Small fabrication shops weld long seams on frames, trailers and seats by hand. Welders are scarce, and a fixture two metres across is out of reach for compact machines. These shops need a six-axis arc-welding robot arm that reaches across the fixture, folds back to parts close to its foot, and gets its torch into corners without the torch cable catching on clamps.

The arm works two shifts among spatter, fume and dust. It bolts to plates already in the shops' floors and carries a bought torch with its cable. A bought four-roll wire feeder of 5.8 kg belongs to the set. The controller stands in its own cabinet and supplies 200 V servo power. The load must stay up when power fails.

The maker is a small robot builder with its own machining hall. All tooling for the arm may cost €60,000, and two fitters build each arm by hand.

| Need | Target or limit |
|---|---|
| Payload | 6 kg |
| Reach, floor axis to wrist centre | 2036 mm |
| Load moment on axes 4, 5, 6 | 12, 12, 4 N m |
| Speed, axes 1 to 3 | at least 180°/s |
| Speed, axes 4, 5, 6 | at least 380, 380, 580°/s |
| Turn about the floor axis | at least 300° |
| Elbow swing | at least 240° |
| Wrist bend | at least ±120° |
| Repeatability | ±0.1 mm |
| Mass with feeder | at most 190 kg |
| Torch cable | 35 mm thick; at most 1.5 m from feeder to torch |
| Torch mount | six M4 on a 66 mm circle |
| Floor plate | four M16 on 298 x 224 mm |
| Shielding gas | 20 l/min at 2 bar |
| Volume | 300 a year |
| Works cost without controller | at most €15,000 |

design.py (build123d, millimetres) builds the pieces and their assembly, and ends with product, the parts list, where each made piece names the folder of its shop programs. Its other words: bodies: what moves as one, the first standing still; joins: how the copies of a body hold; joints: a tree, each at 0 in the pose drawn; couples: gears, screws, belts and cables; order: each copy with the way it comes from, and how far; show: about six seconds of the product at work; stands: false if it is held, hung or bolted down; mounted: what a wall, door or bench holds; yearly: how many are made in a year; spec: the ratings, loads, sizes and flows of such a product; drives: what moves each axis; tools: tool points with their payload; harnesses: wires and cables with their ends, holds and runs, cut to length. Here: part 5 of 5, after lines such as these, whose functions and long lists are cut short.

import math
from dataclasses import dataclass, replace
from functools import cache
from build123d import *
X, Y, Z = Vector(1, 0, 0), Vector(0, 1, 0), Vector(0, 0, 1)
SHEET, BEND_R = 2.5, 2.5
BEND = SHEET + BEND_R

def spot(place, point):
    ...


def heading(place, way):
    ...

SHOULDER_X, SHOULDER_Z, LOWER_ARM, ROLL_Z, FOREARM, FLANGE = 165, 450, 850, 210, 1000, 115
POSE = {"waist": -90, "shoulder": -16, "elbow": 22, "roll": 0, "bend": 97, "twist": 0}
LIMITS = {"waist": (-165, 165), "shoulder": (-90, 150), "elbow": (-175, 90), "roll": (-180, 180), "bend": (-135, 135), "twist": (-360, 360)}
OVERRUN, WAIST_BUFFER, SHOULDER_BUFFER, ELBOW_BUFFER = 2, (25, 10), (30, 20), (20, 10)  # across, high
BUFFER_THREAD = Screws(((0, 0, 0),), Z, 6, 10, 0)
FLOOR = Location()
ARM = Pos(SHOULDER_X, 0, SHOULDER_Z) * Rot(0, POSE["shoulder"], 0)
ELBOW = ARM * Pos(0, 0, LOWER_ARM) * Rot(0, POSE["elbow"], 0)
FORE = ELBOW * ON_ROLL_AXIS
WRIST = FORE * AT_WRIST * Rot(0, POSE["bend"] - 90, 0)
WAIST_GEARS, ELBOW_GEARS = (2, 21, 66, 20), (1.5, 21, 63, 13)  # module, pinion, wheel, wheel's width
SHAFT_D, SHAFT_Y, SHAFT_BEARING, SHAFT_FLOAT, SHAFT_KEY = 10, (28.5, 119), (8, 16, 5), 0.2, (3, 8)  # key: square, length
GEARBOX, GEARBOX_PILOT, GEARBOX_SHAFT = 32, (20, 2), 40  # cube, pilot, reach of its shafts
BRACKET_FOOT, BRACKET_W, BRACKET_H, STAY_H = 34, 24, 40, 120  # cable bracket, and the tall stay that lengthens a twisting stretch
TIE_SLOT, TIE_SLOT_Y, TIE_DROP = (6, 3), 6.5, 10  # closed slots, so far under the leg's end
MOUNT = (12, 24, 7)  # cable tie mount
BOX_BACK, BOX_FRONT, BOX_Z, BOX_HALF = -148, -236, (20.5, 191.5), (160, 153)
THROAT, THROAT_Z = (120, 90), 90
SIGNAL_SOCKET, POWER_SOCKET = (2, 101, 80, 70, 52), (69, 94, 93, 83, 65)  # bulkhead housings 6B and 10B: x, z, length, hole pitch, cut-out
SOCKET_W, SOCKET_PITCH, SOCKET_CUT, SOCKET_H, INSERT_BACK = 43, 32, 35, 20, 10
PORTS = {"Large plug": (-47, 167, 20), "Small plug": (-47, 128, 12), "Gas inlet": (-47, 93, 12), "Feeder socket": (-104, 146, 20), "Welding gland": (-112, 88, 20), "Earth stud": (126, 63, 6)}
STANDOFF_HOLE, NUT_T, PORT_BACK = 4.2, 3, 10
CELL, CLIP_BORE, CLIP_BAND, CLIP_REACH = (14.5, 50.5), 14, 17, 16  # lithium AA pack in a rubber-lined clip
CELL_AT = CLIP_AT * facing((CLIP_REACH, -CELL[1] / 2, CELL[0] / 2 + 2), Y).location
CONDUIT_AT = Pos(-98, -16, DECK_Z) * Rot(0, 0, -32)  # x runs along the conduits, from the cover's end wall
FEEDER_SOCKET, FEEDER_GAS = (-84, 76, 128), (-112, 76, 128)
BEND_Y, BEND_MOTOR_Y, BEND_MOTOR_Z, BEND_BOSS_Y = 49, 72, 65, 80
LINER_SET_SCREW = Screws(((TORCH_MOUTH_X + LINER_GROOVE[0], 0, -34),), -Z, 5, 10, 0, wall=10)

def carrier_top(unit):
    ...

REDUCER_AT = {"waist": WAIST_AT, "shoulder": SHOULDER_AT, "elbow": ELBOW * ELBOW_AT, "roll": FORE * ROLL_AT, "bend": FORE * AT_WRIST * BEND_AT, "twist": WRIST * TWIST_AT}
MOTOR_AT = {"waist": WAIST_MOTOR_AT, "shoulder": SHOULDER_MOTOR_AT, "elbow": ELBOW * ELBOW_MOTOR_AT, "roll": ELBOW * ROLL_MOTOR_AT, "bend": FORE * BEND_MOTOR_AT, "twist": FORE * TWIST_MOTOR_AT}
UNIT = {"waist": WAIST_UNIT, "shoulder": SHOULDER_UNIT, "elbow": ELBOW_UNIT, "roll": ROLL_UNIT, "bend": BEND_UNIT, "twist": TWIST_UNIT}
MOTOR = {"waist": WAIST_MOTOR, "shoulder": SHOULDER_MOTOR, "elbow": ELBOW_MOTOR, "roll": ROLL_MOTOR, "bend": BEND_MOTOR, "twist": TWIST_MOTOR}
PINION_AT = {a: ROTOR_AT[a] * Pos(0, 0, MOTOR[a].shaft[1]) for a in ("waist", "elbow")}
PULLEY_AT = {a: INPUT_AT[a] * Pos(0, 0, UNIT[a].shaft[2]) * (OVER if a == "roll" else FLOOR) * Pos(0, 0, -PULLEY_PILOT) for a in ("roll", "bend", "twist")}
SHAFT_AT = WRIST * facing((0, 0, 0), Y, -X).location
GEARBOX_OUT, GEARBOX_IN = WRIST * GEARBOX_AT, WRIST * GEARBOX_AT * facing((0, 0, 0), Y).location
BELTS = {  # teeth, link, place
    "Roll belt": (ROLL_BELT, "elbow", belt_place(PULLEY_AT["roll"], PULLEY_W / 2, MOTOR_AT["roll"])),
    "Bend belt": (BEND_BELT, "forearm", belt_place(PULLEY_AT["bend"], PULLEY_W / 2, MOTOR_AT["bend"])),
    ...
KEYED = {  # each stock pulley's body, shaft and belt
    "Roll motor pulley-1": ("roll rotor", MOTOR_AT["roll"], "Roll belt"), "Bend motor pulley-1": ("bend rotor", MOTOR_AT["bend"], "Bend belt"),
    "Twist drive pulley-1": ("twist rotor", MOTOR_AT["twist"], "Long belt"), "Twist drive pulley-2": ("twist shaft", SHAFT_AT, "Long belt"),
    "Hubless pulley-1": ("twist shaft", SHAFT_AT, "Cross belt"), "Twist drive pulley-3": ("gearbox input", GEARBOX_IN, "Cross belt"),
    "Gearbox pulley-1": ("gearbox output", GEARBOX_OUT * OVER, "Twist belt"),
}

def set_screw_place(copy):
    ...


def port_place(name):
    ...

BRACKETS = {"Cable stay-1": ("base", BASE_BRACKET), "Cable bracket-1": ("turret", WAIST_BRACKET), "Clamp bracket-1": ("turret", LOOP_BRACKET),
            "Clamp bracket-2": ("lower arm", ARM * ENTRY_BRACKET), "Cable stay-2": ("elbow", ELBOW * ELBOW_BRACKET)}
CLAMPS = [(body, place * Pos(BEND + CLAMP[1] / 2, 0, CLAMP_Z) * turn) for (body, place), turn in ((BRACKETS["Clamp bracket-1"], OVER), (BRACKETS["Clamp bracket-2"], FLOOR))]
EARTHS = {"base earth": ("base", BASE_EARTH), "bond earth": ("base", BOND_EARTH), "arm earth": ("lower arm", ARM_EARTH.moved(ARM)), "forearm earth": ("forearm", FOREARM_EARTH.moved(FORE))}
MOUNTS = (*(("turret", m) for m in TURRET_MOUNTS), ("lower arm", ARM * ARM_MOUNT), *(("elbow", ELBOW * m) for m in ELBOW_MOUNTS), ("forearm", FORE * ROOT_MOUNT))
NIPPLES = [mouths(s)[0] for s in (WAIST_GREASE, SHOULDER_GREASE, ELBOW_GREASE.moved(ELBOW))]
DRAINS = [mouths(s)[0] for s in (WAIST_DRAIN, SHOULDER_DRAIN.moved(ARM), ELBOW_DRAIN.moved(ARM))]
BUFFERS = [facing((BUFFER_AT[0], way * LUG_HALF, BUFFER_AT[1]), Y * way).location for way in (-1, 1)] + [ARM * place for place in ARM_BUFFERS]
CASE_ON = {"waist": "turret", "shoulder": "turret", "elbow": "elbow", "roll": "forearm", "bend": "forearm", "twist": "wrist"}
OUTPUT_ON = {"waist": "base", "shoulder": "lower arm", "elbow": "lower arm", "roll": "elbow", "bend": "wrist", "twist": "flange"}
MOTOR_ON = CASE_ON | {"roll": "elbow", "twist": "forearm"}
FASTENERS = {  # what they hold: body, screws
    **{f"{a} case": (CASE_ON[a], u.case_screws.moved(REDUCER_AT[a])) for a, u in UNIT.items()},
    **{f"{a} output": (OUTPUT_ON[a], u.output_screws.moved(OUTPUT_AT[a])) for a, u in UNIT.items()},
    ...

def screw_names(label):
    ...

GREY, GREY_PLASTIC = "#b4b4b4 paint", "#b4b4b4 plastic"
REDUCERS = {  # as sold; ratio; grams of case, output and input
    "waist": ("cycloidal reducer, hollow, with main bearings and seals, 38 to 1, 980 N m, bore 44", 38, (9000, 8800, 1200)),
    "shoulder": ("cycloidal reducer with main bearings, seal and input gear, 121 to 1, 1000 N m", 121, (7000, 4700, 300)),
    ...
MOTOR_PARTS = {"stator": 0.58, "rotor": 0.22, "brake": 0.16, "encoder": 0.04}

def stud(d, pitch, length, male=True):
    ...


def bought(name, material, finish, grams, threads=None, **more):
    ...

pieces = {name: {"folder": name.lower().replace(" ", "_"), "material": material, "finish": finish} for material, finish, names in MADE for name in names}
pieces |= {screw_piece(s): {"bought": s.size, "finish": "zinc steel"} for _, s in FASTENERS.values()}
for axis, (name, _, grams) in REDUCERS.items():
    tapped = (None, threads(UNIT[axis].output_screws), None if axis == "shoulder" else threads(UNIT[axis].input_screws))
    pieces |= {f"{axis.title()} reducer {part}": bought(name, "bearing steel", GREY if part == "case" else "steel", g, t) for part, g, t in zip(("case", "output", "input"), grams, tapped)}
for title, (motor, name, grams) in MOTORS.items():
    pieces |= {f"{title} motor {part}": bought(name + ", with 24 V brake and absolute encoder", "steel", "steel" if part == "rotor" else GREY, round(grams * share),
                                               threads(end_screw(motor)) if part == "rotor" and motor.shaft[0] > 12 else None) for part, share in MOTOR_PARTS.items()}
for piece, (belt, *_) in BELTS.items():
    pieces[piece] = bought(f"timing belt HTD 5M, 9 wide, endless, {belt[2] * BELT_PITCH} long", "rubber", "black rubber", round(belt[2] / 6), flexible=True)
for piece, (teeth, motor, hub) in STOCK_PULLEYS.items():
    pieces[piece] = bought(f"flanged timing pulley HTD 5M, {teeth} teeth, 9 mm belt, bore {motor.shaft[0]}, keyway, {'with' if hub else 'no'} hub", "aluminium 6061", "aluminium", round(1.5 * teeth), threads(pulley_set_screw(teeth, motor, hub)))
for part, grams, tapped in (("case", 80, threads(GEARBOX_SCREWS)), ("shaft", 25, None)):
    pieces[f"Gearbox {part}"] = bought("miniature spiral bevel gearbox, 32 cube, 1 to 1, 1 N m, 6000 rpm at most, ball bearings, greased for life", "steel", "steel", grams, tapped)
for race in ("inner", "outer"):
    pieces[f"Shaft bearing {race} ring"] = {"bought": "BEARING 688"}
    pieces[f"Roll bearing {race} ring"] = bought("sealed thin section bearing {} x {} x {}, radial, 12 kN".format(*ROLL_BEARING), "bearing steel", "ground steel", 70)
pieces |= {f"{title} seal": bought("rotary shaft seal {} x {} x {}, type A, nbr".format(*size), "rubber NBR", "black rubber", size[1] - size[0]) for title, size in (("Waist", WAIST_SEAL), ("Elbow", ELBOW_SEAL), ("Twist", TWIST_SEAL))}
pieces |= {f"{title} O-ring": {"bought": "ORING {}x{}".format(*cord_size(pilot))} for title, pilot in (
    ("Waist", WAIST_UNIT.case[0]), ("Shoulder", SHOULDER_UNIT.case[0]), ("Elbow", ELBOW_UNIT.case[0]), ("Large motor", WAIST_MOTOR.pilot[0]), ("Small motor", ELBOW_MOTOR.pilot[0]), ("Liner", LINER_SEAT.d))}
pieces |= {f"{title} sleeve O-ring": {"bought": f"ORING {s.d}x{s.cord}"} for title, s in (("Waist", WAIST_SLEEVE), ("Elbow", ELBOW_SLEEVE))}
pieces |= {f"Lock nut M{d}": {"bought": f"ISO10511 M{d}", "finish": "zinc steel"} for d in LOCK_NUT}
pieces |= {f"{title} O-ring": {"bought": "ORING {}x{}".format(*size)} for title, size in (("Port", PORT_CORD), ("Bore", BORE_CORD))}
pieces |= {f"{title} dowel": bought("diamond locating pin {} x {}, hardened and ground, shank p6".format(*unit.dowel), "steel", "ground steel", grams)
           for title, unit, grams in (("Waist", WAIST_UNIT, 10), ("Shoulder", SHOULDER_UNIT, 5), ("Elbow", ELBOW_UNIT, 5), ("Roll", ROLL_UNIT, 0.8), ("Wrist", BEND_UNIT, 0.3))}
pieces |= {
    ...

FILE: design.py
    "Grease nipple": bought("grease nipple M6, DIN 71412 A, straight", "zinc steel", "zinc steel", 3, stud(6, 1, 5.5)),
    "Drain plug": bought("headless screw plug M6 with sealant coating", "zinc steel", "zinc steel", 1.1, stud(6, 1, 6)),
    **{f"{title} buffer": bought("polyurethane stop buffer {} x {} with stud M6".format(*size), "TPU", "#b4b4b4 rubber", grams, stud(6, 1, BUFFER_THREAD.length))
       for title, size, grams in (("Waist", WAIST_BUFFER, 14), ("Shoulder", SHOULDER_BUFFER, 28), ("Stop", ELBOW_BUFFER, 9))},
    "Hatch plug": bought("blind grommet for a 32 mm hole", "rubber EPDM", "#b4b4b4 rubber", 6),
    "Wire feeder": bought("four-roll robot wire feeder 42 V 100 W with gas valve, on an insulating foot", "aluminium A380", GREY, 5800),
    "Clinch nut": {"bought": "CLINCH M5"},
    "Earth washer": {"bought": "ISO7089 M5", "finish": "zinc steel"},
    "Stud washer": {"bought": "ISO7089 M6", "finish": "nickel"},
    "Shaft key": bought("parallel key DIN 6885 A {0} x {0} x {1}".format(*SHAFT_KEY), "steel C45", "steel", 0.5),
    "Liner screw": {"bought": f"ISO4026 M{LINER_SET_SCREW.d}x{LINER_SET_SCREW.length}"},
    "Large conduit plug": bought("ribbed tube end plug for round tube 32 x 2", "LDPE", "#505050 plastic", 4),
    "Small conduit plug": bought("ribbed tube end plug for round tube 18 x 2", "LDPE", "#505050 plastic", 1.5),
    "Set screw": {"bought": "ISO4026 M4x4"},
    "Tie mount": bought("screw-on cable tie mount M4", "PA6", "#b4b4b4 plastic", 2),
}


def reducer_copies(axis):
    return [f"{axis.title()} reducer {part}-1" for part in ("case", "output", "input")]


def motor_copies(axis):
    return [f"{axis.title()} motor {part}-1" for part in MOTOR_PARTS]


def bearing_copies(title, number=1):
    return [f"{title} bearing {race} ring-{number}" for race in ("inner", "outer")]


def copies(*names):
    return [name if name[-1].isdigit() or name[0] == "@" else name + "-1" for name in names]


def numbered(piece, count):
    return [f"{piece}-{k + 1}" for k in range(count)]


def clamp_nuts(number):
    return [f"Lock nut M5-{2 * number + k}" for k in range(2)]


TUBES, TUBE_PLUGS = copies("Lead conduit", "Hose conduit", "Hose conduit-2"), copies("Large conduit plug", "Small conduit plug", "Small conduit plug-2")
DOWEL = {"waist": "Waist dowel-1", "shoulder": "Shoulder dowel-1", "elbow": "Elbow dowel-1", "roll": "Roll dowel-1", "bend": "Wrist dowel-1", "twist": "Wrist dowel-2"}
bodies = {
    "base": copies("Base", "Waist sleeve", "Waist sleeve O-ring"),
    "turret": copies("Turret", "Waist seal", "Waist O-ring", "Shoulder O-ring", "Large motor O-ring", "Large motor O-ring-2", "Grease nipple", "Grease nipple-2",
                     "Waist buffer", "Waist buffer-2", "Outlet cover", "Conduit saddle", *TUBES, *TUBE_PLUGS),
    "lower arm": copies("Lower arm", "Pocket cover", "Arm hatch", "Guide loop", "Elbow sleeve", "Elbow sleeve O-ring", "Shoulder clamp ring", "Elbow clamp ring",
                        "Bore O-ring", "Port O-ring-2", "Drain plug-2", "Drain plug-3", *numbered("Shoulder buffer", 2), *numbered("Stop buffer", 2)),
    "elbow": copies("Elbow housing", "Elbow seal", "Elbow O-ring", "Small motor O-ring", "Grease nipple-3", "Elbow cover", "Side hatch", "Hatch plug",
                    "Feeder upright", "Feeder table", "Feeder gusset", "Wire feeder", *numbered("Lock nut M8", 4), "Roll bearing outer ring", "Roll motor plate", "Wire guide"),
    "forearm": copies("Forearm", "Roll bearing inner ring", "Guide pipe", "Torch liner", "Liner collar", "Liner O-ring", "Liner screw", "Root cover", "Root cover gasket",
                      "Belt cover", "Belt cover gasket", "Torch guide", "Bend motor plate", "Twist motor plate"),
    "wrist": copies("Wrist housing", "Wrist cap", "Twist seal", "Shaft bearing outer ring", "Gearbox case", "Gearbox plate", "Gearbox shim"),
    "flange": copies("Tool flange", "Twist sleeve"),
    "waist input": copies("Waist gear"), "waist rotor": copies("Waist pinion", "Waist washer"),
    "shoulder rotor": [],
    "elbow input": copies("Elbow gear"), "elbow rotor": copies("Elbow pinion", "Elbow washer"),
    "roll input": copies("Roll pulley"), "roll rotor": [],
    "bend input": copies("Bend pulley", "Pulley flange", "Shaft bearing outer ring-2"), "bend rotor": [],
    "twist input": copies("Twist pulley"), "gearbox output": ["Gearbox shaft-1"], "gearbox input": ["Gearbox shaft-2"],
    "twist shaft": copies("Twist shaft", *numbered("Shaft bearing inner ring", 2), *numbered("Shaft key", 2)), "twist rotor": [],
}
for axis in UNIT:
    (case, output, shaft), (stator, rotor, brake, encoder) = reducer_copies(axis), motor_copies(axis)
    bodies[CASE_ON[axis]] += [case]
    bodies[OUTPUT_ON[axis]] += [output, DOWEL[axis]]
    bodies["shoulder rotor" if axis == "shoulder" else f"{axis} input"] += [shaft]
    bodies[MOTOR_ON[axis]] += [stator, brake, encoder]
    bodies[f"{axis} rotor"] += [rotor]
for copy, (body, _) in BRACKETS.items():
    bodies[body] += [copy]
for number, (body, _) in enumerate(CLAMPS, 1):
    bodies[body] += [f"Loop clamp-{number}", *clamp_nuts(number)]
for number, (body, _) in enumerate(EARTHS.values(), 1):
    bodies[body] += [f"Earth washer-{number}"]
for number, (body, _) in enumerate(MOUNTS, 1):
    bodies[body] += [f"Tie mount-{number}"]
for number, (copy, (body, *_)) in enumerate(KEYED.items(), 1):
    bodies[body] += [copy, f"Set screw-{number}"]
for piece, (_, body, _) in BELTS.items():
    bodies[body] += copies(piece)
for label, (body, _) in FASTENERS.items():
    bodies[body] += screw_names(label)

LINKS = list(bodies)[:7]
# The controller limits every move's acceleration by the load, so that no axis passes its peak.
RATINGS = {"waist": (680, 2000, 210), "shoulder": (920, 2500, 210), "elbow": (300, 900, 220), "roll": (26, 48, 430), "bend": (16, 34, 430), "twist": (9, 25, 650)}  # N m, peak, degrees a second


def spin(body, link, at, shaft):
    return {"name": body, "type": "hinge", "on": link, "moves": body, "at": at, "axis": heading(shaft, Z)}


def belted(pulley, drive, driven):
    body, _, belt = KEYED[pulley]
    return {"follows": body, "drive": drive, "between": copies(pulley, driven), "belt": f"{belt}-1"}


joints, couples, drives = [], [], []
for axis, on, moves in zip(UNIT, LINKS, LINKS[1:]):
    joints += [{"name": axis, "type": "hinge", "on": on, "moves": moves, "at": REDUCER_AT[axis].position, "axis": heading(REDUCER_AT[axis], Z), "range": [end - POSE[axis] for end in LIMITS[axis]]}]
for axis in UNIT:
    (_, output, shaft), (stator, rotor, *_), title = reducer_copies(axis), motor_copies(axis), axis.title()
    joints += [spin(f"{axis} rotor", MOTOR_ON[axis], MOTOR_AT[axis].position, SHAFT_AT if axis == "twist" else REDUCER_AT[axis])]
    couples += [{"follows": "shoulder rotor" if axis == "shoulder" else f"{axis} input", "drive": axis, "ratio": REDUCERS[axis][1] * (-1 if axis in PULLEY_AT else 1),
                 "between": [shaft, "Roll reducer case-1" if axis == "roll" else output], "unit": True}]
    if axis != "shoulder":
        joints += [spin(f"{axis} input", "wrist" if axis == "twist" else MOTOR_ON[axis], spot(REDUCER_AT[axis], (0, 0, carrier_top(UNIT[axis]))), REDUCER_AT[axis])]
    if axis in PINION_AT:
        _, small, large, _ = WAIST_GEARS if axis == "waist" else ELBOW_GEARS
        couples += [{"follows": f"{axis} rotor", "drive": f"{axis} input", "ratio": -large / small, "between": copies(f"{title} pinion", f"{title} gear")}]
    if axis in ("roll", "bend"):
        couples += [belted(f"{title} motor pulley-1", f"{axis} input", f"{title} pulley")]
    drives += [{"joint": axis, "by": [stator, rotor], **dict(zip(("rated", "peak", "speed"), RATINGS[axis])), "brake": True, **({"with": "bend"} if axis == "twist" else {})}]
joints += [spin(body, "wrist", spot(shaft, (0, 0, height)), shaft) for body, shaft, height in (("gearbox output", GEARBOX_OUT, GEARBOX / 2), ("gearbox input", GEARBOX_IN, GEARBOX / 2), ("twist shaft", SHAFT_AT, BEND_Y))]
couples += [belted("Gearbox pulley-1", "twist input", "Twist pulley"),
            {"follows": "gearbox input", "drive": "gearbox output", "ratio": -1, "between": ["Gearbox shaft-2", "Gearbox shaft-1"], "unit": True},
            belted("Hubless pulley-1", "gearbox input", "Twist drive pulley-3"), belted("Twist drive pulley-1", "twist shaft", "Twist drive pulley-2")]

joins = [
    *([DOWEL[a], link, "press"] for a, link in zip(UNIT, copies("Base", "Lower arm", "Lower arm", "Elbow housing", "Wrist housing", "Tool flange"))),  # with retaining compound; the press tool sets the height and clocks the lands
    *([insert, "Connector box-1", "press"] for insert in numbered("Standoff", 4) + numbered("Clinch nut", 3)),  # the sheet is clinched into their undercuts
    ["Waist seal-1", "Turret-1", "press"], ["Elbow seal-1", "Elbow housing-1", "press"], ["Twist seal-1", "Wrist cap-1", "press"],  # their jackets are 0.3 over, drawn as fitted
    *([race, seat, "glue"] for race, seat in zip(bearing_copies("Roll"), copies("Forearm", "Elbow housing"))),  # retaining compound, which cures with the roll reducer bolted up
    *([race, seat, "press"] for race, seat in zip(bearing_copies("Shaft") + bearing_copies("Shaft", 2), copies("Twist shaft", "Wrist housing", "Twist shaft", "Bend pulley"))),  # j5 and J7 between shoulders, drawn at one size
    ["Torch liner-1", "Liner collar-1", "glue"],  # epoxy, in the collar's socket
    ["Feeder table-1", "Feeder upright-1", "weld"], ["Feeder gusset-1", "Feeder upright-1", "weld"], ["Feeder gusset-1", "Feeder table-1", "weld"],  # MAG fillets
    *([tube, "Conduit saddle-1", "glue"] for tube in TUBES),
    *([plug, tube, "press"] for plug, tube in zip(TUBE_PLUGS, TUBES)),
    ["Battery-1", "Battery clip lining-1", "clamp"], ["Hatch plug-1", "Side hatch-1", "snap"],
]


# ---------------------------------------------------------------- order of assembly

def put(names, way=None, travel=60):
    return {"put": copies(*names.split(", ")) if isinstance(names, str) else names, **({"from": way, "travel": travel} if way is not None else {})}


def tighten(*labels):
    return [put(screw_names(label), FASTENERS[label][1].way, FASTENERS[label][1].length + 10) for label in labels]


def group(name, *steps):
    return {"group": name, "steps": list(steps)}


def mounts(*numbers):
    return [step for k in numbers for step in (put(f"Tie mount-{k}", heading(MOUNTS[k - 1][1], Z), 30), *tighten(f"mount {k}"))]


def cable_bracket(copy):
    return [put(copy, heading(BRACKETS[copy][1], Z), 30), *tighten(copy)]


def screw_in(piece, places, *numbers):
    return [put(f"{piece}-{k}", heading(places[k - 1], Z), 30) for k in numbers]


def earth_screw(label):
    return [put(f"Earth washer-{list(EARTHS).index(label) + 1}", FASTENERS[label][1].way, 20), *tighten(label)]


def clamp_on_bracket(number):
    name, out = f"clamp {number}", heading(CLAMPS[number - 1][1], X)
    return [*cable_bracket(f"Clamp bracket-{number}"), put(f"Loop clamp-{number}", out, 30), *tighten(name), put(clamp_nuts(number), -out, 20)]


def sealed_sleeve(axis, travel):
    up, title = heading(REDUCER_AT[axis], Z), axis.title()
    return [group(f"{axis} sleeve", put(f"{title} sleeve"), put(f"{title} sleeve O-ring", up, travel)), put(f"@{axis} sleeve", -up, travel)]


def geared_unit(axis):
    up, title = heading(REDUCER_AT[axis], Z), axis.title()
    return group(f"{axis} unit", put(reducer_copies(axis)), put(f"{title} gear", up), *tighten(f"{axis} input"), put(f"{title} O-ring", up))


def geared_motor(axis, o_ring):
    out, title = heading(MOTOR_AT[axis], Z), axis.title()
    return [group(f"{axis} drive", put(motor_copies(axis)), put(o_ring, out), put(f"{title} pinion", out), put(f"{title} washer", out), *tighten(f"{axis} pinion")),
            put(f"@{axis} drive", -out, 80), *tighten(f"{axis} motor")]


def keyed(pulley, way):
    return [put(pulley, way, 40), put(f"Set screw-{list(KEYED).index(pulley) + 1}", heading(set_screw_place(pulley), Z), 40)]


def belt_motor(axis, pulley):
    out = heading(MOTOR_AT[axis], Z)
    return group(f"{axis} drive", put(motor_copies(axis)), put(f"{axis.title()} motor plate", out), *tighten(f"{axis} motor"), *keyed(pulley, out))


def lay(belt):
    """An endless belt, slipped over its pulleys and then tensioned by a plate's slots."""
    return {"put": copies(belt), "in_place": "wound"}


AHEAD, ABOVE, WRIST_UP = heading(FORE, X), heading(FORE, Z), heading(WRIST, Z)
order = [
    put("Base"), put(DOWEL["waist"], Z, 130), put("Breather", -X), *cable_bracket("Cable stay-1"), *earth_screw("base earth"), *earth_screw("bond earth"), put("Stop block", Z), *tighten("stop block"), *screw_in("Drain plug", DRAINS, 1), put("Port O-ring", Z, 130),
    group("turret", put("Turret"), geared_unit("waist"), put("@waist unit", -Z, 80), *tighten("waist case"), put("Waist seal", Z), *sealed_sleeve("waist", 150),
          *screw_in("Waist buffer", BUFFERS, 1, 2), *mounts(1, 2), *cable_bracket("Cable bracket-1"), *clamp_on_bracket(1), *screw_in("Grease nipple", NIPPLES, 1, 2)),
    put("@turret", Z, 150), *tighten("waist output"), *geared_motor("waist", "Large motor O-ring"),
    put("Outlet cover", Z, 100), *tighten("outlet cover"),
    group("conduits", put("Conduit saddle"), put(TUBES, -heading(CONDUIT_AT, X)), put(TUBE_PLUGS, heading(CONDUIT_AT, X), 20)),
    {"put": ["@conduits"], "path": [heading(CONDUIT_AT, X) * 8, Z * 100]}, *tighten("saddle"),
    group("shoulder unit", put(reducer_copies("shoulder")[:2]), put("Shoulder O-ring", Y)), put("@shoulder unit", -Y, 150), *tighten("shoulder case"),
    group("shoulder drive", put(motor_copies("shoulder")), put("Large motor O-ring-2", -Y), put("Shoulder reducer input", -Y), *tighten("input gear")),
    put("@shoulder drive", Y, 120), *tighten("shoulder motor"),
    group("lower arm", put("Lower arm"), put([DOWEL["shoulder"], DOWEL["elbow"]], Y), *clamp_on_bracket(2), *earth_screw("arm earth"), *mounts(3), put("Guide loop", Y), *tighten("guide loop"),
          *screw_in("Shoulder buffer", BUFFERS[2:], 1, 2), *screw_in("Stop buffer", BUFFERS[4:], 1, 2), *screw_in("Drain plug", DRAINS, 2, 3), put("Bore O-ring, Port O-ring-2", Y)),
    put("@lower arm", -Y, 120), put("Shoulder clamp ring", -Y, 80), *tighten("shoulder output"),
    group("elbow", put("Elbow housing"), put(DOWEL["roll"], AHEAD, 130), geared_unit("elbow"), put("@elbow unit", -Y, 100), *tighten("elbow case"), put("Elbow seal", Y), *sealed_sleeve("elbow", 130),
          *cable_bracket("Cable stay-2"), *mounts(4, 5, 6), *screw_in("Grease nipple", NIPPLES, 3), *geared_motor("elbow", "Small motor O-ring")),
    put("@elbow", Y), put("Elbow clamp ring", -Y, 80), *tighten("elbow output"),
    group("forearm", put("Forearm"), put(bearing_copies("Roll"), -AHEAD), put("Guide pipe", -AHEAD), put(reducer_copies("roll"), -AHEAD, 150), *tighten("roll case"),
          put("Tie mount-7", ABOVE, 100), *tighten("mount 7"), *earth_screw("forearm earth"),
          put(reducer_copies("bend"), -Y), *tighten("bend case"), put("Bend pulley", Y), put(bearing_copies("Shaft", 2), Y),
          belt_motor("bend", "Bend motor pulley-1"), put("@bend drive", Y, 140), lay("Bend belt"), put("Pulley flange", Y), *tighten("bend input", "bend plate")),
    put("@forearm", AHEAD, 200), *tighten("roll output"),
    belt_motor("roll", "Roll motor pulley-1"), put("@roll drive", -AHEAD, 50), lay("Roll belt"),  # the belt hangs slack on the motor's pulley as that goes in; the flangeless roll pulley slides into it
    put("Roll pulley", -AHEAD), *tighten("roll input", "roll plate"), put("Wire guide", -AHEAD), *tighten("wire guide"),
    group("wrist", put("Wrist housing"), put(DOWEL["bend"], Y), put(reducer_copies("twist"), -WRIST_UP, 80), *tighten("twist case"), put(bearing_copies("Shaft"), Y),
          put("Twist shaft", Y), put("Twist sleeve", -WRIST_UP, 100), group("flange", put("Tool flange"), put(DOWEL["twist"], WRIST_UP)), put("@flange", -WRIST_UP), *tighten("twist output")),
    put("@wrist", -Y, 100), *tighten("bend output"), put(numbered("Shaft key", 2), heading(SHAFT_AT, X), 20),
    group("gearbox", put("Gearbox case, Gearbox shaft, Gearbox shaft-2"), put("Gearbox plate", WRIST_UP), *tighten("gearbox"), *keyed("Gearbox pulley-1", WRIST_UP), *keyed("Twist drive pulley-3", Y)),
    put("Gearbox shim", WRIST_UP, 130), put("@gearbox", WRIST_UP, 130), lay("Twist belt"),  # the cross belt goes into the pod on the gearbox's pulley
    {"put": ["Twist pulley-1"], "path": [WRIST_UP * 30, -Y * 90]}, *tighten("twist input"),
    *keyed("Hubless pulley-1", -Y), lay("Cross belt"), *tighten("gearbox plate"),  # only once slots and shim have brought both belts to their note
    belt_motor("twist", "Twist drive pulley-1"), put("@twist drive", Y, 140), *keyed("Twist drive pulley-2", Y), lay("Long belt"), *tighten("twist plate"),
    group("box", put("Connector box"), put(numbered("Standoff", 4), Y), put(numbered("Clinch nut", 3), -Z, 20), put("Battery board", -Y, 100), *tighten("board"),
          put(numbered("Plate post", 2), -Y, 100), *tighten("post back"),
          group("battery", put("Battery"), put("Battery clip, Battery clip lining", X)), put("@battery", -Y, 100), *tighten("battery clip"), put("Lock nut M5-1", Y, 20)),
    put("@box", -Y), *tighten("box"),
    group("plate", put("Connector plate"), put("Signal socket, Signal insert", -Y), put("Power socket, Power insert", -Y), *tighten("signal socket", "power socket"), put(numbered("Lock nut M4", 8), Y, 20),
          put(copies(*PORTS), -Y), put("Large panel nut, Large panel nut-2, Large panel nut-3, Small panel nut, Small panel nut-2, Earth nut", Y), put("Stud washer", Y), put("Earth nut-2", Y)),
    put("@plate", -Y), *tighten("plate", "post front"),
    group("feeder bracket", put("Feeder upright"), put("Feeder table", ABOVE), put("Feeder gusset", -AHEAD)), put("@feeder bracket", -AHEAD), *tighten("upright"),
    put("Wire feeder", ABOVE, 100), *tighten("feeder"), put(numbered("Lock nut M8", 4), -ABOVE, 20),
    group("liner", put("Liner collar"), put("Liner O-ring", -AHEAD), put("Torch liner", -AHEAD)),
    {"put": ["@liner"], "path": [AHEAD * 365, -ABOVE * 80]}, put("Liner screw", -ABOVE, 30), put("Torch guide", -ABOVE), *tighten("torch guide"),  # after the harness has been drawn through the empty guide pipe and tied
    {"put": ["Elbow cover-1"], "path": [-AHEAD * 107, -Y * 180]}, {"put": screw_names("elbow cover")[:2], "path": [-AHEAD * 60, -Y * 150]}, put(screw_names("elbow cover")[2:], -AHEAD, 40), *tighten("head cap"),
    put("Pocket cover", -Y, 100), put("Arm hatch", -Y), put("Side hatch", -Y), *tighten("pocket cover", "arm hatch", "side hatch", "clamp seat"), put("Hatch plug", -Y),
    group("cap", put("Wrist cap"), put("Twist seal", -WRIST_UP)), put("@cap", WRIST_UP, 110),
    put("Root cover gasket", ABOVE), put("Root cover", ABOVE), put("Belt cover gasket", Y), put("Belt cover", Y), *tighten("root cover", "belt cover", "wrist cap"),
]


# ---------------------------------------------------------------- wiring

def tied(copy, radius, aside=0):
    """A cable tie through the slots of a bracket's leg, or through a mount."""
    if copy in BRACKETS:
        place, at, along = BRACKETS[copy][1], (BEND + radius, aside, (STAY_H if "stay" in copy else BRACKET_H) - TIE_DROP), Z
    else:
        place, at, along = MOUNTS[int(copy[-1]) - 1][1], (aside, 0, MOUNT[2] + radius), Y
    return {"tie": copy, "at": spot(place, at), "along": heading(place, along)}


def clamped(number):
    place = CLAMPS[number - 1][1]
    return {"by": f"Loop clamp-{number}", "at": place.position, "along": heading(place, Z)}


def fork(place, at, along):
    return {"at": spot(place, at), "along": heading(place, Vector(along).normalized())}


def led(place, *points):
    return [spot(place, point) for point in points]


def motor_plug(axis, socket):
    """Its crimped contacts are threaded through the hollow axes, then pushed into the housing."""
    plug, mouth, out, _ = MOTOR[axis].sockets[socket]
    place = MOTOR_AT[axis]
    if plug == "lead":
        return {"on": motor_copies(axis)[3], "by": plug, "at": spot(place, mouth), "out": heading(place, out), "pitch": 0.3}
    return {"on": motor_copies(axis)[2], "by": plug, "at": spot(place, mouth), "out": heading(place, out), "row": heading(place, X if out[2] else Z), "fitted_in_place": True, "keyed": "numbered sleeves"}


def box_socket(title, socket, contacts, amps):
    return {"on": f"{title} socket-1", "drawn": f"{title} insert-1", "by": f"heavy-duty {contacts}", "at": [socket[0], BOX_FRONT + INSERT_BACK, socket[1]], "out": Y, "amps": amps}


def earth_ring(label, out):
    screws = FASTENERS[label][1]
    return {"on": screw_names(label)[0], "by": f"ring M{screws.d}", "at": screws.points[0], "out": out, "row": screws.way}


def forearm_plug(axis, way):
    """The pairs lie on the liner, under the root cover."""
    return {"on": "Torch liner-1", "by": "Micro-Fit 2x6", "at": spot(FORE, (322, FOREARM_SIDE[axis] * 10.5, 23.5)), "out": AHEAD * way, "row": Y, "keyed": "numbered sleeves"}


def motor_leads(axis):
    number, (gauge, amps, brake_gauge, brake_amps) = AXIS_NUMBER[axis], MOTOR_WIRES[axis]
    leads = [(f"{phase}{number}", gauge, colour, amps) for phase, colour in zip("UVW", ("red", "white", "black"))]
    leads += [("PE", gauge, "green-yellow", 0), (f"BRAKE{number}+", brake_gauge, "orange", brake_amps), (f"BRAKE{number}-", brake_gauge, "blue", brake_amps)]
    return [(net, f"AWG{size} PTFE {colour}", load) for net, size, colour, load in leads]


def motor_wires(axis, start, first, end):
    return [[net, f"{start}.{first + k}", f"{end}.{1 + k}", *wire] for k, (net, *wire) in enumerate(motor_leads(axis))]


def encoder_cable(axis, start, pins, end, last):
    """Three twisted pairs of AWG28 in a thin PTFE jacket, made to order with the harness. The screen lies on pin 5 at the board, and crosses a forearm plug on the first GND contact"""
    number = AXIS_NUMBER[axis]
    cores = (("BAT", "brown", 0.001), ("+5V", "red", 0.1), ("GND", "grey", 0.001), ("GND", "black", 0.1), (f"DA{number}", "blue", 0.02), (f"DB{number}", "white", 0.02))
    return {"kind": "6x0.08 screened PTFE robot cable", "d": 3, "from": start, "to": end,
            "cores": [[net, str(pin), str(last + k), colour, load] for k, (pin, (net, colour, load)) in enumerate(zip(pins, cores))]}


# The controller has a cabinet of its own: mains breaker, six amplifiers with overload trip, fused brake supply, encoder inputs and the two-channel stop circuit, which cuts the amplifiers and drops the brakes.
# 200 V, three phases an axis, 1 to 12.5 A: amplifiers 1 to 6 > Power socket > U, V, W and PE of each motor.
# 24 V, 3.2 A in all: brake outputs 1 to 6 > Power socket > each spring-applied brake.
# PE: Power socket > connector plate, base and lower arm; base > AWG18 bond > forearm, 0.07 ohm; turret and elbow housing take theirs from their motors' flanges.
# 5 V, 0.6 A, and six serial pairs: encoder inputs > Signal socket > Link > battery board > a screened cable to each encoder.
# 3.6 V, 0.3 mA: Battery > battery board > the same cables; it keeps the turn counters.
# 42 V, 2.5 A and 24 V, 0.3 A: welder > Feeder socket > the feeder's motor and gas valve.
# Shielding gas, 20 l a minute: Gas inlet > hose in the Arm harness > the feeder's gas valve.
# The welding lead and water hoses come with the torch, as a dress pack outside: clamp pads and guide loop of the lower arm > feeder. The Welding gland takes only its voltage-sensing lead.
# The harness is tied with every axis at mid-travel. In waist and elbow it has no sleeve: its fine wires lie loose and greased, so that each twists by itself.
AXIS_NUMBER = {axis: number for number, axis in enumerate(UNIT, 1)}
MOTOR_WIRES = {"waist": (16, 9.2, 24, 0.9), "shoulder": (14, 12.5, 24, 0.9), "elbow": (18, 5.5, 26, 0.5), "roll": (24, 1.5, 26, 0.3), "bend": (24, 1.5, 26, 0.3), "twist": (26, 1, 26, 0.3)}  # AWG and amps of phases, then of brake
FOREARM_SIDE, BOARD_PINS = {"bend": -1, "twist": 1}, (1, 2, 3, 4, 6, 7)
arm_ends = {"power": box_socket("Power", POWER_SOCKET, 39, 16),  # only waist and shoulder lie on 16 A contacts, and the pins are counted by axis
            "earth": {"on": "Earth stud-1", "by": "ring M6", "at": spot(port_place("Earth stud"), (0, 0, -SHEET - NUT_T)), "out": Z, "row": Y},
            **{label: earth_ring(label, out) for label, out in zip(EARTHS, (-Y, -Y, -heading(ARM, X), -AHEAD))},
            "welder": {"on": "Feeder socket-1", "by": "solder", "at": spot(port_place("Feeder socket"), (0, 0, -SHEET - PORT_BACK)), "out": Y, "row": X, "pitch": 3},
            "feeder": {"on": "Wire feeder-1", "by": "M17 4", "at": spot(ELBOW, FEEDER_SOCKET), "out": -ABOVE, "fitted_in_place": True},
            "gas inlet": {"on": "Gas inlet-1", "by": "fitting", "at": spot(port_place("Gas inlet"), (0, 0, -SHEET - PORT_BACK)), "out": Y},
            "gas valve": {"on": "Wire feeder-1", "by": "fitting", "at": spot(ELBOW, FEEDER_GAS), "out": -ABOVE}}
arm_wires = [["PE", "power.39", "earth.1", "AWG14 green-yellow"], ["PE", "power.38", "base earth.1", "AWG14 PTFE green-yellow"], ["PE", "power.37", "arm earth.1", "AWG18 PTFE green-yellow"],
             ["PE", "bond earth.1", "forearm earth.1", "AWG18 PTFE green-yellow"]]
arm_wires += [[net, f"welder.{pin}", f"feeder.{pin}", f"AWG22 PTFE {colour}", amps] for pin, (net, colour, amps) in enumerate(
    (("FEED+", "red", 2.5), ("FEED-", "black", 2.5), ("GAS+", "orange", 0.3), ("GAS-", "blue", 0.3)), 1)]
arm_cables = [{"kind": "PU hose 6x4 grey", "d": 6, "from": "gas inlet", "to": "gas valve"}]
for axis, number in AXIS_NUMBER.items():
    one_plug = len(MOTOR[axis].sockets) == 1
    encoder = axis if one_plug else f"{axis} encoder"
    arm_ends[f"J{number}"] = {"board": "Battery board-1", "ref": f"J{number}", "keyed": "numbered sleeves and stepped lengths"}
    arm_wires += motor_wires(axis, "power", 6 * number - 5, axis)
    arm_cables += [encoder_cable(axis, f"J{number}", BOARD_PINS, encoder, 1 + 6 * one_plug)]
    arm_ends |= {axis: forearm_plug(axis, -1) | {"fitted_in_place": True}} if axis in FOREARM_SIDE else {axis: motor_plug(axis, 0), encoder: motor_plug(axis, -1)}

arm_holds = {
    "board": fork(FLOOR, (72, -196, 140), (-1, 0, -0.2)), "throat": fork(FLOOR, (12, -150, THROAT_Z), (0, 1, -0.3)),
    "under waist": tied("Cable stay-1", 7.5), "over waist": tied("Cable bracket-1", 8.6), "by motor": tied("Tie mount-1", 8.6), "deck": tied("Tie mount-2", 8.6),
    "turret fork": fork(FLOOR, (83, 128, 320), (0, 1, 0.2)), "shoulder cup": clamped(1),
    "arm entry": clamped(2), "arm top": tied("Tie mount-3", 5.8), "elbow hub": tied("Cable stay-2", 5.8), "hose hub": tied("Cable stay-2", 3.2, aside=9.5),
    "elbow fork": fork(ELBOW, (-4, 104, 2), Y), "elbow flank": tied("Tie mount-4", 4.8), "head fork": fork(ELBOW, (82, 6, 117), (0, -1, 0.3)),
    "behind head": tied("Tie mount-5", 2.6), "before roll": tied("Tie mount-6", 3.6),
    **{f"{axis} root": tied("Tie mount-7", 2.8, aside=3 * way) for axis, way in FOREARM_SIDE.items()},
}
shoulder_loop = ["shoulder cup", 610, (205, 0, 590), (130, -60, 650), (80, 20, 740), (70, 20, 815), "arm entry"]
roll_runs = [["before roll", 276, *led(FORE, (86, 3 * way, -27), (98, 3 * way, -22.5), (270, 4 * way, -23)), f"{axis} root"] for axis, way in FOREARM_SIDE.items()]  # between liner and guide pipe each winds half a turn either way
sleeved_runs = [  # what lies still runs in spatter-proof sleeving
    ["throat", 195, (4, -70, 32), (0, -25, 16), "under waist"],
    ["over waist", 205, (8, -8, 376), (50, -14, 368), (80, 10, 330), "by motor", 28, "deck", 35, "turret fork"],
    ["turret fork", 158, (60, 168, 314), (0, 172, 308), "waist"],
    ["turret fork", 105, (84, 160, 335), (96, 156, 366), "shoulder"],
    ["turret fork", 405, (78, 160, 350), (80, 160, 440), (92, 160, 520), (170, 165, 570), "shoulder cup"],
    ["arm entry", 500, *led(ARM, (14, -150, 376), (10, -186, 420), (4, -186, 700)), "arm top"],
    ["elbow hub", 20, "elbow fork", 150, *led(ELBOW, (-25, 122, 8), (-75, 84, 35)), "feeder"],
    ["elbow fork", 128, *led(ELBOW, (12, 116, 22), (36, 80, 42)), "elbow"],
    ["elbow fork", 207, *led(ELBOW, (30, 122, 6), (108, 60, 14)), "elbow flank", 100, *led(ELBOW, (92, 42, 108)), "head fork"],
]
bare_runs = [
    *([f"J{number}", length, "board"] for number, length in enumerate((51, 48, 46, 46, 48, 51), 1)),
    ["board", 100, "throat"], ["power", 125, "throat"], ["welder", 175, "throat"], ["power", 80, "earth"],
    ["under waist", 305, (-1, 0, 200), (-3, 0, 300), "over waist"], ["arm top", 315, *led(ARM, (0, -174, 842), (0, -120, 850)), "elbow hub"],
    ["throat", 180, "base earth"], ["throat", 190, "bond earth"], ["arm entry", 50, "arm earth"],
    ["twist root", 20, "forearm earth"],
    ["turret fork", 130, (60, 162, 330), (20, 166, 340), "waist encoder"], ["turret fork", 115, (90, 172, 355), "shoulder encoder"],
    ["elbow fork", 126, *led(ELBOW, (12, 128, 18), (40, 100, 32)), "elbow encoder"],
    ["gas inlet", 490, (-40, -120, 80), (-10, -30, 90), (6, -10, 160), (6, -9, 295), "over waist"],  # untied through the hollow axes, so that it twists over a long stretch
    ["arm entry", 792, *led(ARM, (18, -150, 368), (18, -190, 415), (16, -186, 780), (8, -174, 852), (4, -120, 855)), "hose hub", 244, *led(ELBOW, (-25, 128, 4), (-100, 90, 45)), "gas valve"],
    ["head fork", 36, "behind head", 105, *led(ELBOW, (74, -62, 136), (50, -74, 151)), "roll"], ["head fork", 34, "before roll"],
    *([f"{axis} root", 148, *led(FORE, (335, 22 * way, -22), (305, 32 * way, -2), (288, 22 * way, 14)), axis] for axis, way in FOREARM_SIDE.items()),
]


def motor_lead(axis, length, *points):
    """A wrist motor's own lead, drawn back to the root cover's window as the motor goes in."""
    y = FOREARM_SIDE[axis] * 9.5
    return {"name": f"{axis.title()} lead", "after": "@liner", "ends": {"arm": forearm_plug(axis, 1) | {"mates": f"Arm.{axis}"}, axis: motor_plug(axis, 0)},
            "holds": {"liner": {"tie": "Torch liner-1", **fork(FORE, (362, y, 22), X)}},
            "runs": [{"via": ["arm", 32, "liner", length, *led(FORE, *points), axis], "cover": "grey sleeve"}],
            "wires": motor_wires(axis, "arm", 1, axis), "cables": [encoder_cable(axis, "arm", range(7, 13), axis, 7)]}


link_nets = [f"{line}{number}" for number in range(1, 7) for line in ("DA", "DB")] + ["SCREEN", "GND", "+5V"]

harnesses = [
    {"name": "Arm", "after": "@box", "ends": arm_ends, "holds": arm_holds, "wires": arm_wires, "cables": arm_cables,
     "runs": [*({"via": run, "cover": "grey sleeve"} for run in sleeved_runs + roll_runs), {"via": shoulder_loop, "cover": "grey spiral"}, *bare_runs]},
    motor_lead("bend", 290, (400, -24, 28), (495, -20, 42), (570, -21, 62)), motor_lead("twist", 240, (400, 24, 28), (495, 10, 42)),
    {"name": "Link", "after": "@box", "ends": {"signal": box_socket("Signal", SIGNAL_SOCKET, 24, 10), "board": {"board": "Battery board-1", "ref": "J7"}},
     "runs": [{"via": ["signal", 220, (40, -200, 150), (105, -215, 160), "board"], "cover": "twisted"}],
     "wires": [[net, f"signal.{pin}", f"board.{pin}", f"AWG24 {colour}", 0.6 if pin > 13 else 0.02] for pin, (net, colour) in enumerate(zip(link_nets, ["blue", "white"] * 6 + ["green", "black", "red"]), 1)]},
    {"name": "Battery lead", "after": "@box", "ends": {"cell": {"on": "Battery-1", "by": "lead", "at": spot(CELL_AT, (0, 0, CELL[1])), "out": heading(CELL_AT, Z)}, "board": {"board": "Battery board-1", "ref": "J8"}},
     "runs": [["cell", 60, "board"]], "wires": [["CELL1", "cell.1", "board.1", "AWG26 red", 0.001], ["GND", "cell.2", "board.2", "AWG26 black", 0.001]]},
]

product = {
    "name": "Six-axis arc-welding robot, 6 kg, 2036 mm reach",
    "yearly": 300,
    "pieces": pieces, "bodies": bodies, "joins": joins, "joints": joints, "couples": couples, "drives": drives, "order": order, "harnesses": harnesses,
    "tools": [{"on": "Tool flange-1", "at": spot(WRIST, (0, 0, -FLANGE)), "payload_kg": 6}],
    "stands": False, "mounted": ["Base-1"],
    "show": [
        {"move": {"waist": -45, "shoulder": 30, "elbow": -15, "roll": 40, "bend": -30, "twist": -180}, "seconds": 1.2},
        {"move": {"shoulder": 58, "elbow": -20, "bend": -55}, "seconds": 0.8},
        {"move": {"waist": 0, "shoulder": 36, "elbow": 16, "roll": 0, "bend": -62, "twist": 0}, "seconds": 1.2, "steady": True},
        {"move": {"waist": 45, "shoulder": 58, "elbow": -20, "roll": -40, "bend": -55, "twist": 180}, "seconds": 1.2, "steady": True},
        {"move": {"waist": 120, "shoulder": 15, "elbow": -45, "roll": -120, "bend": -110, "twist": 240}, "seconds": 1.2},
        {"move": dict.fromkeys(UNIT, 0), "seconds": 1.2},
    ],
    "spec": {"grams": 169000, "volts": 200, "mates": [["Tool flange-1", "PCD 66"]],
             "flows": [{"of": "argon", "bar": 2, "in": spot(port_place("Gas inlet"), (0, 0, 6)), "out": spot(ELBOW, FEEDER_GAS) - ABOVE * 2, "bore": 3.5}]},  # it ends at the bought feeder's valve
}
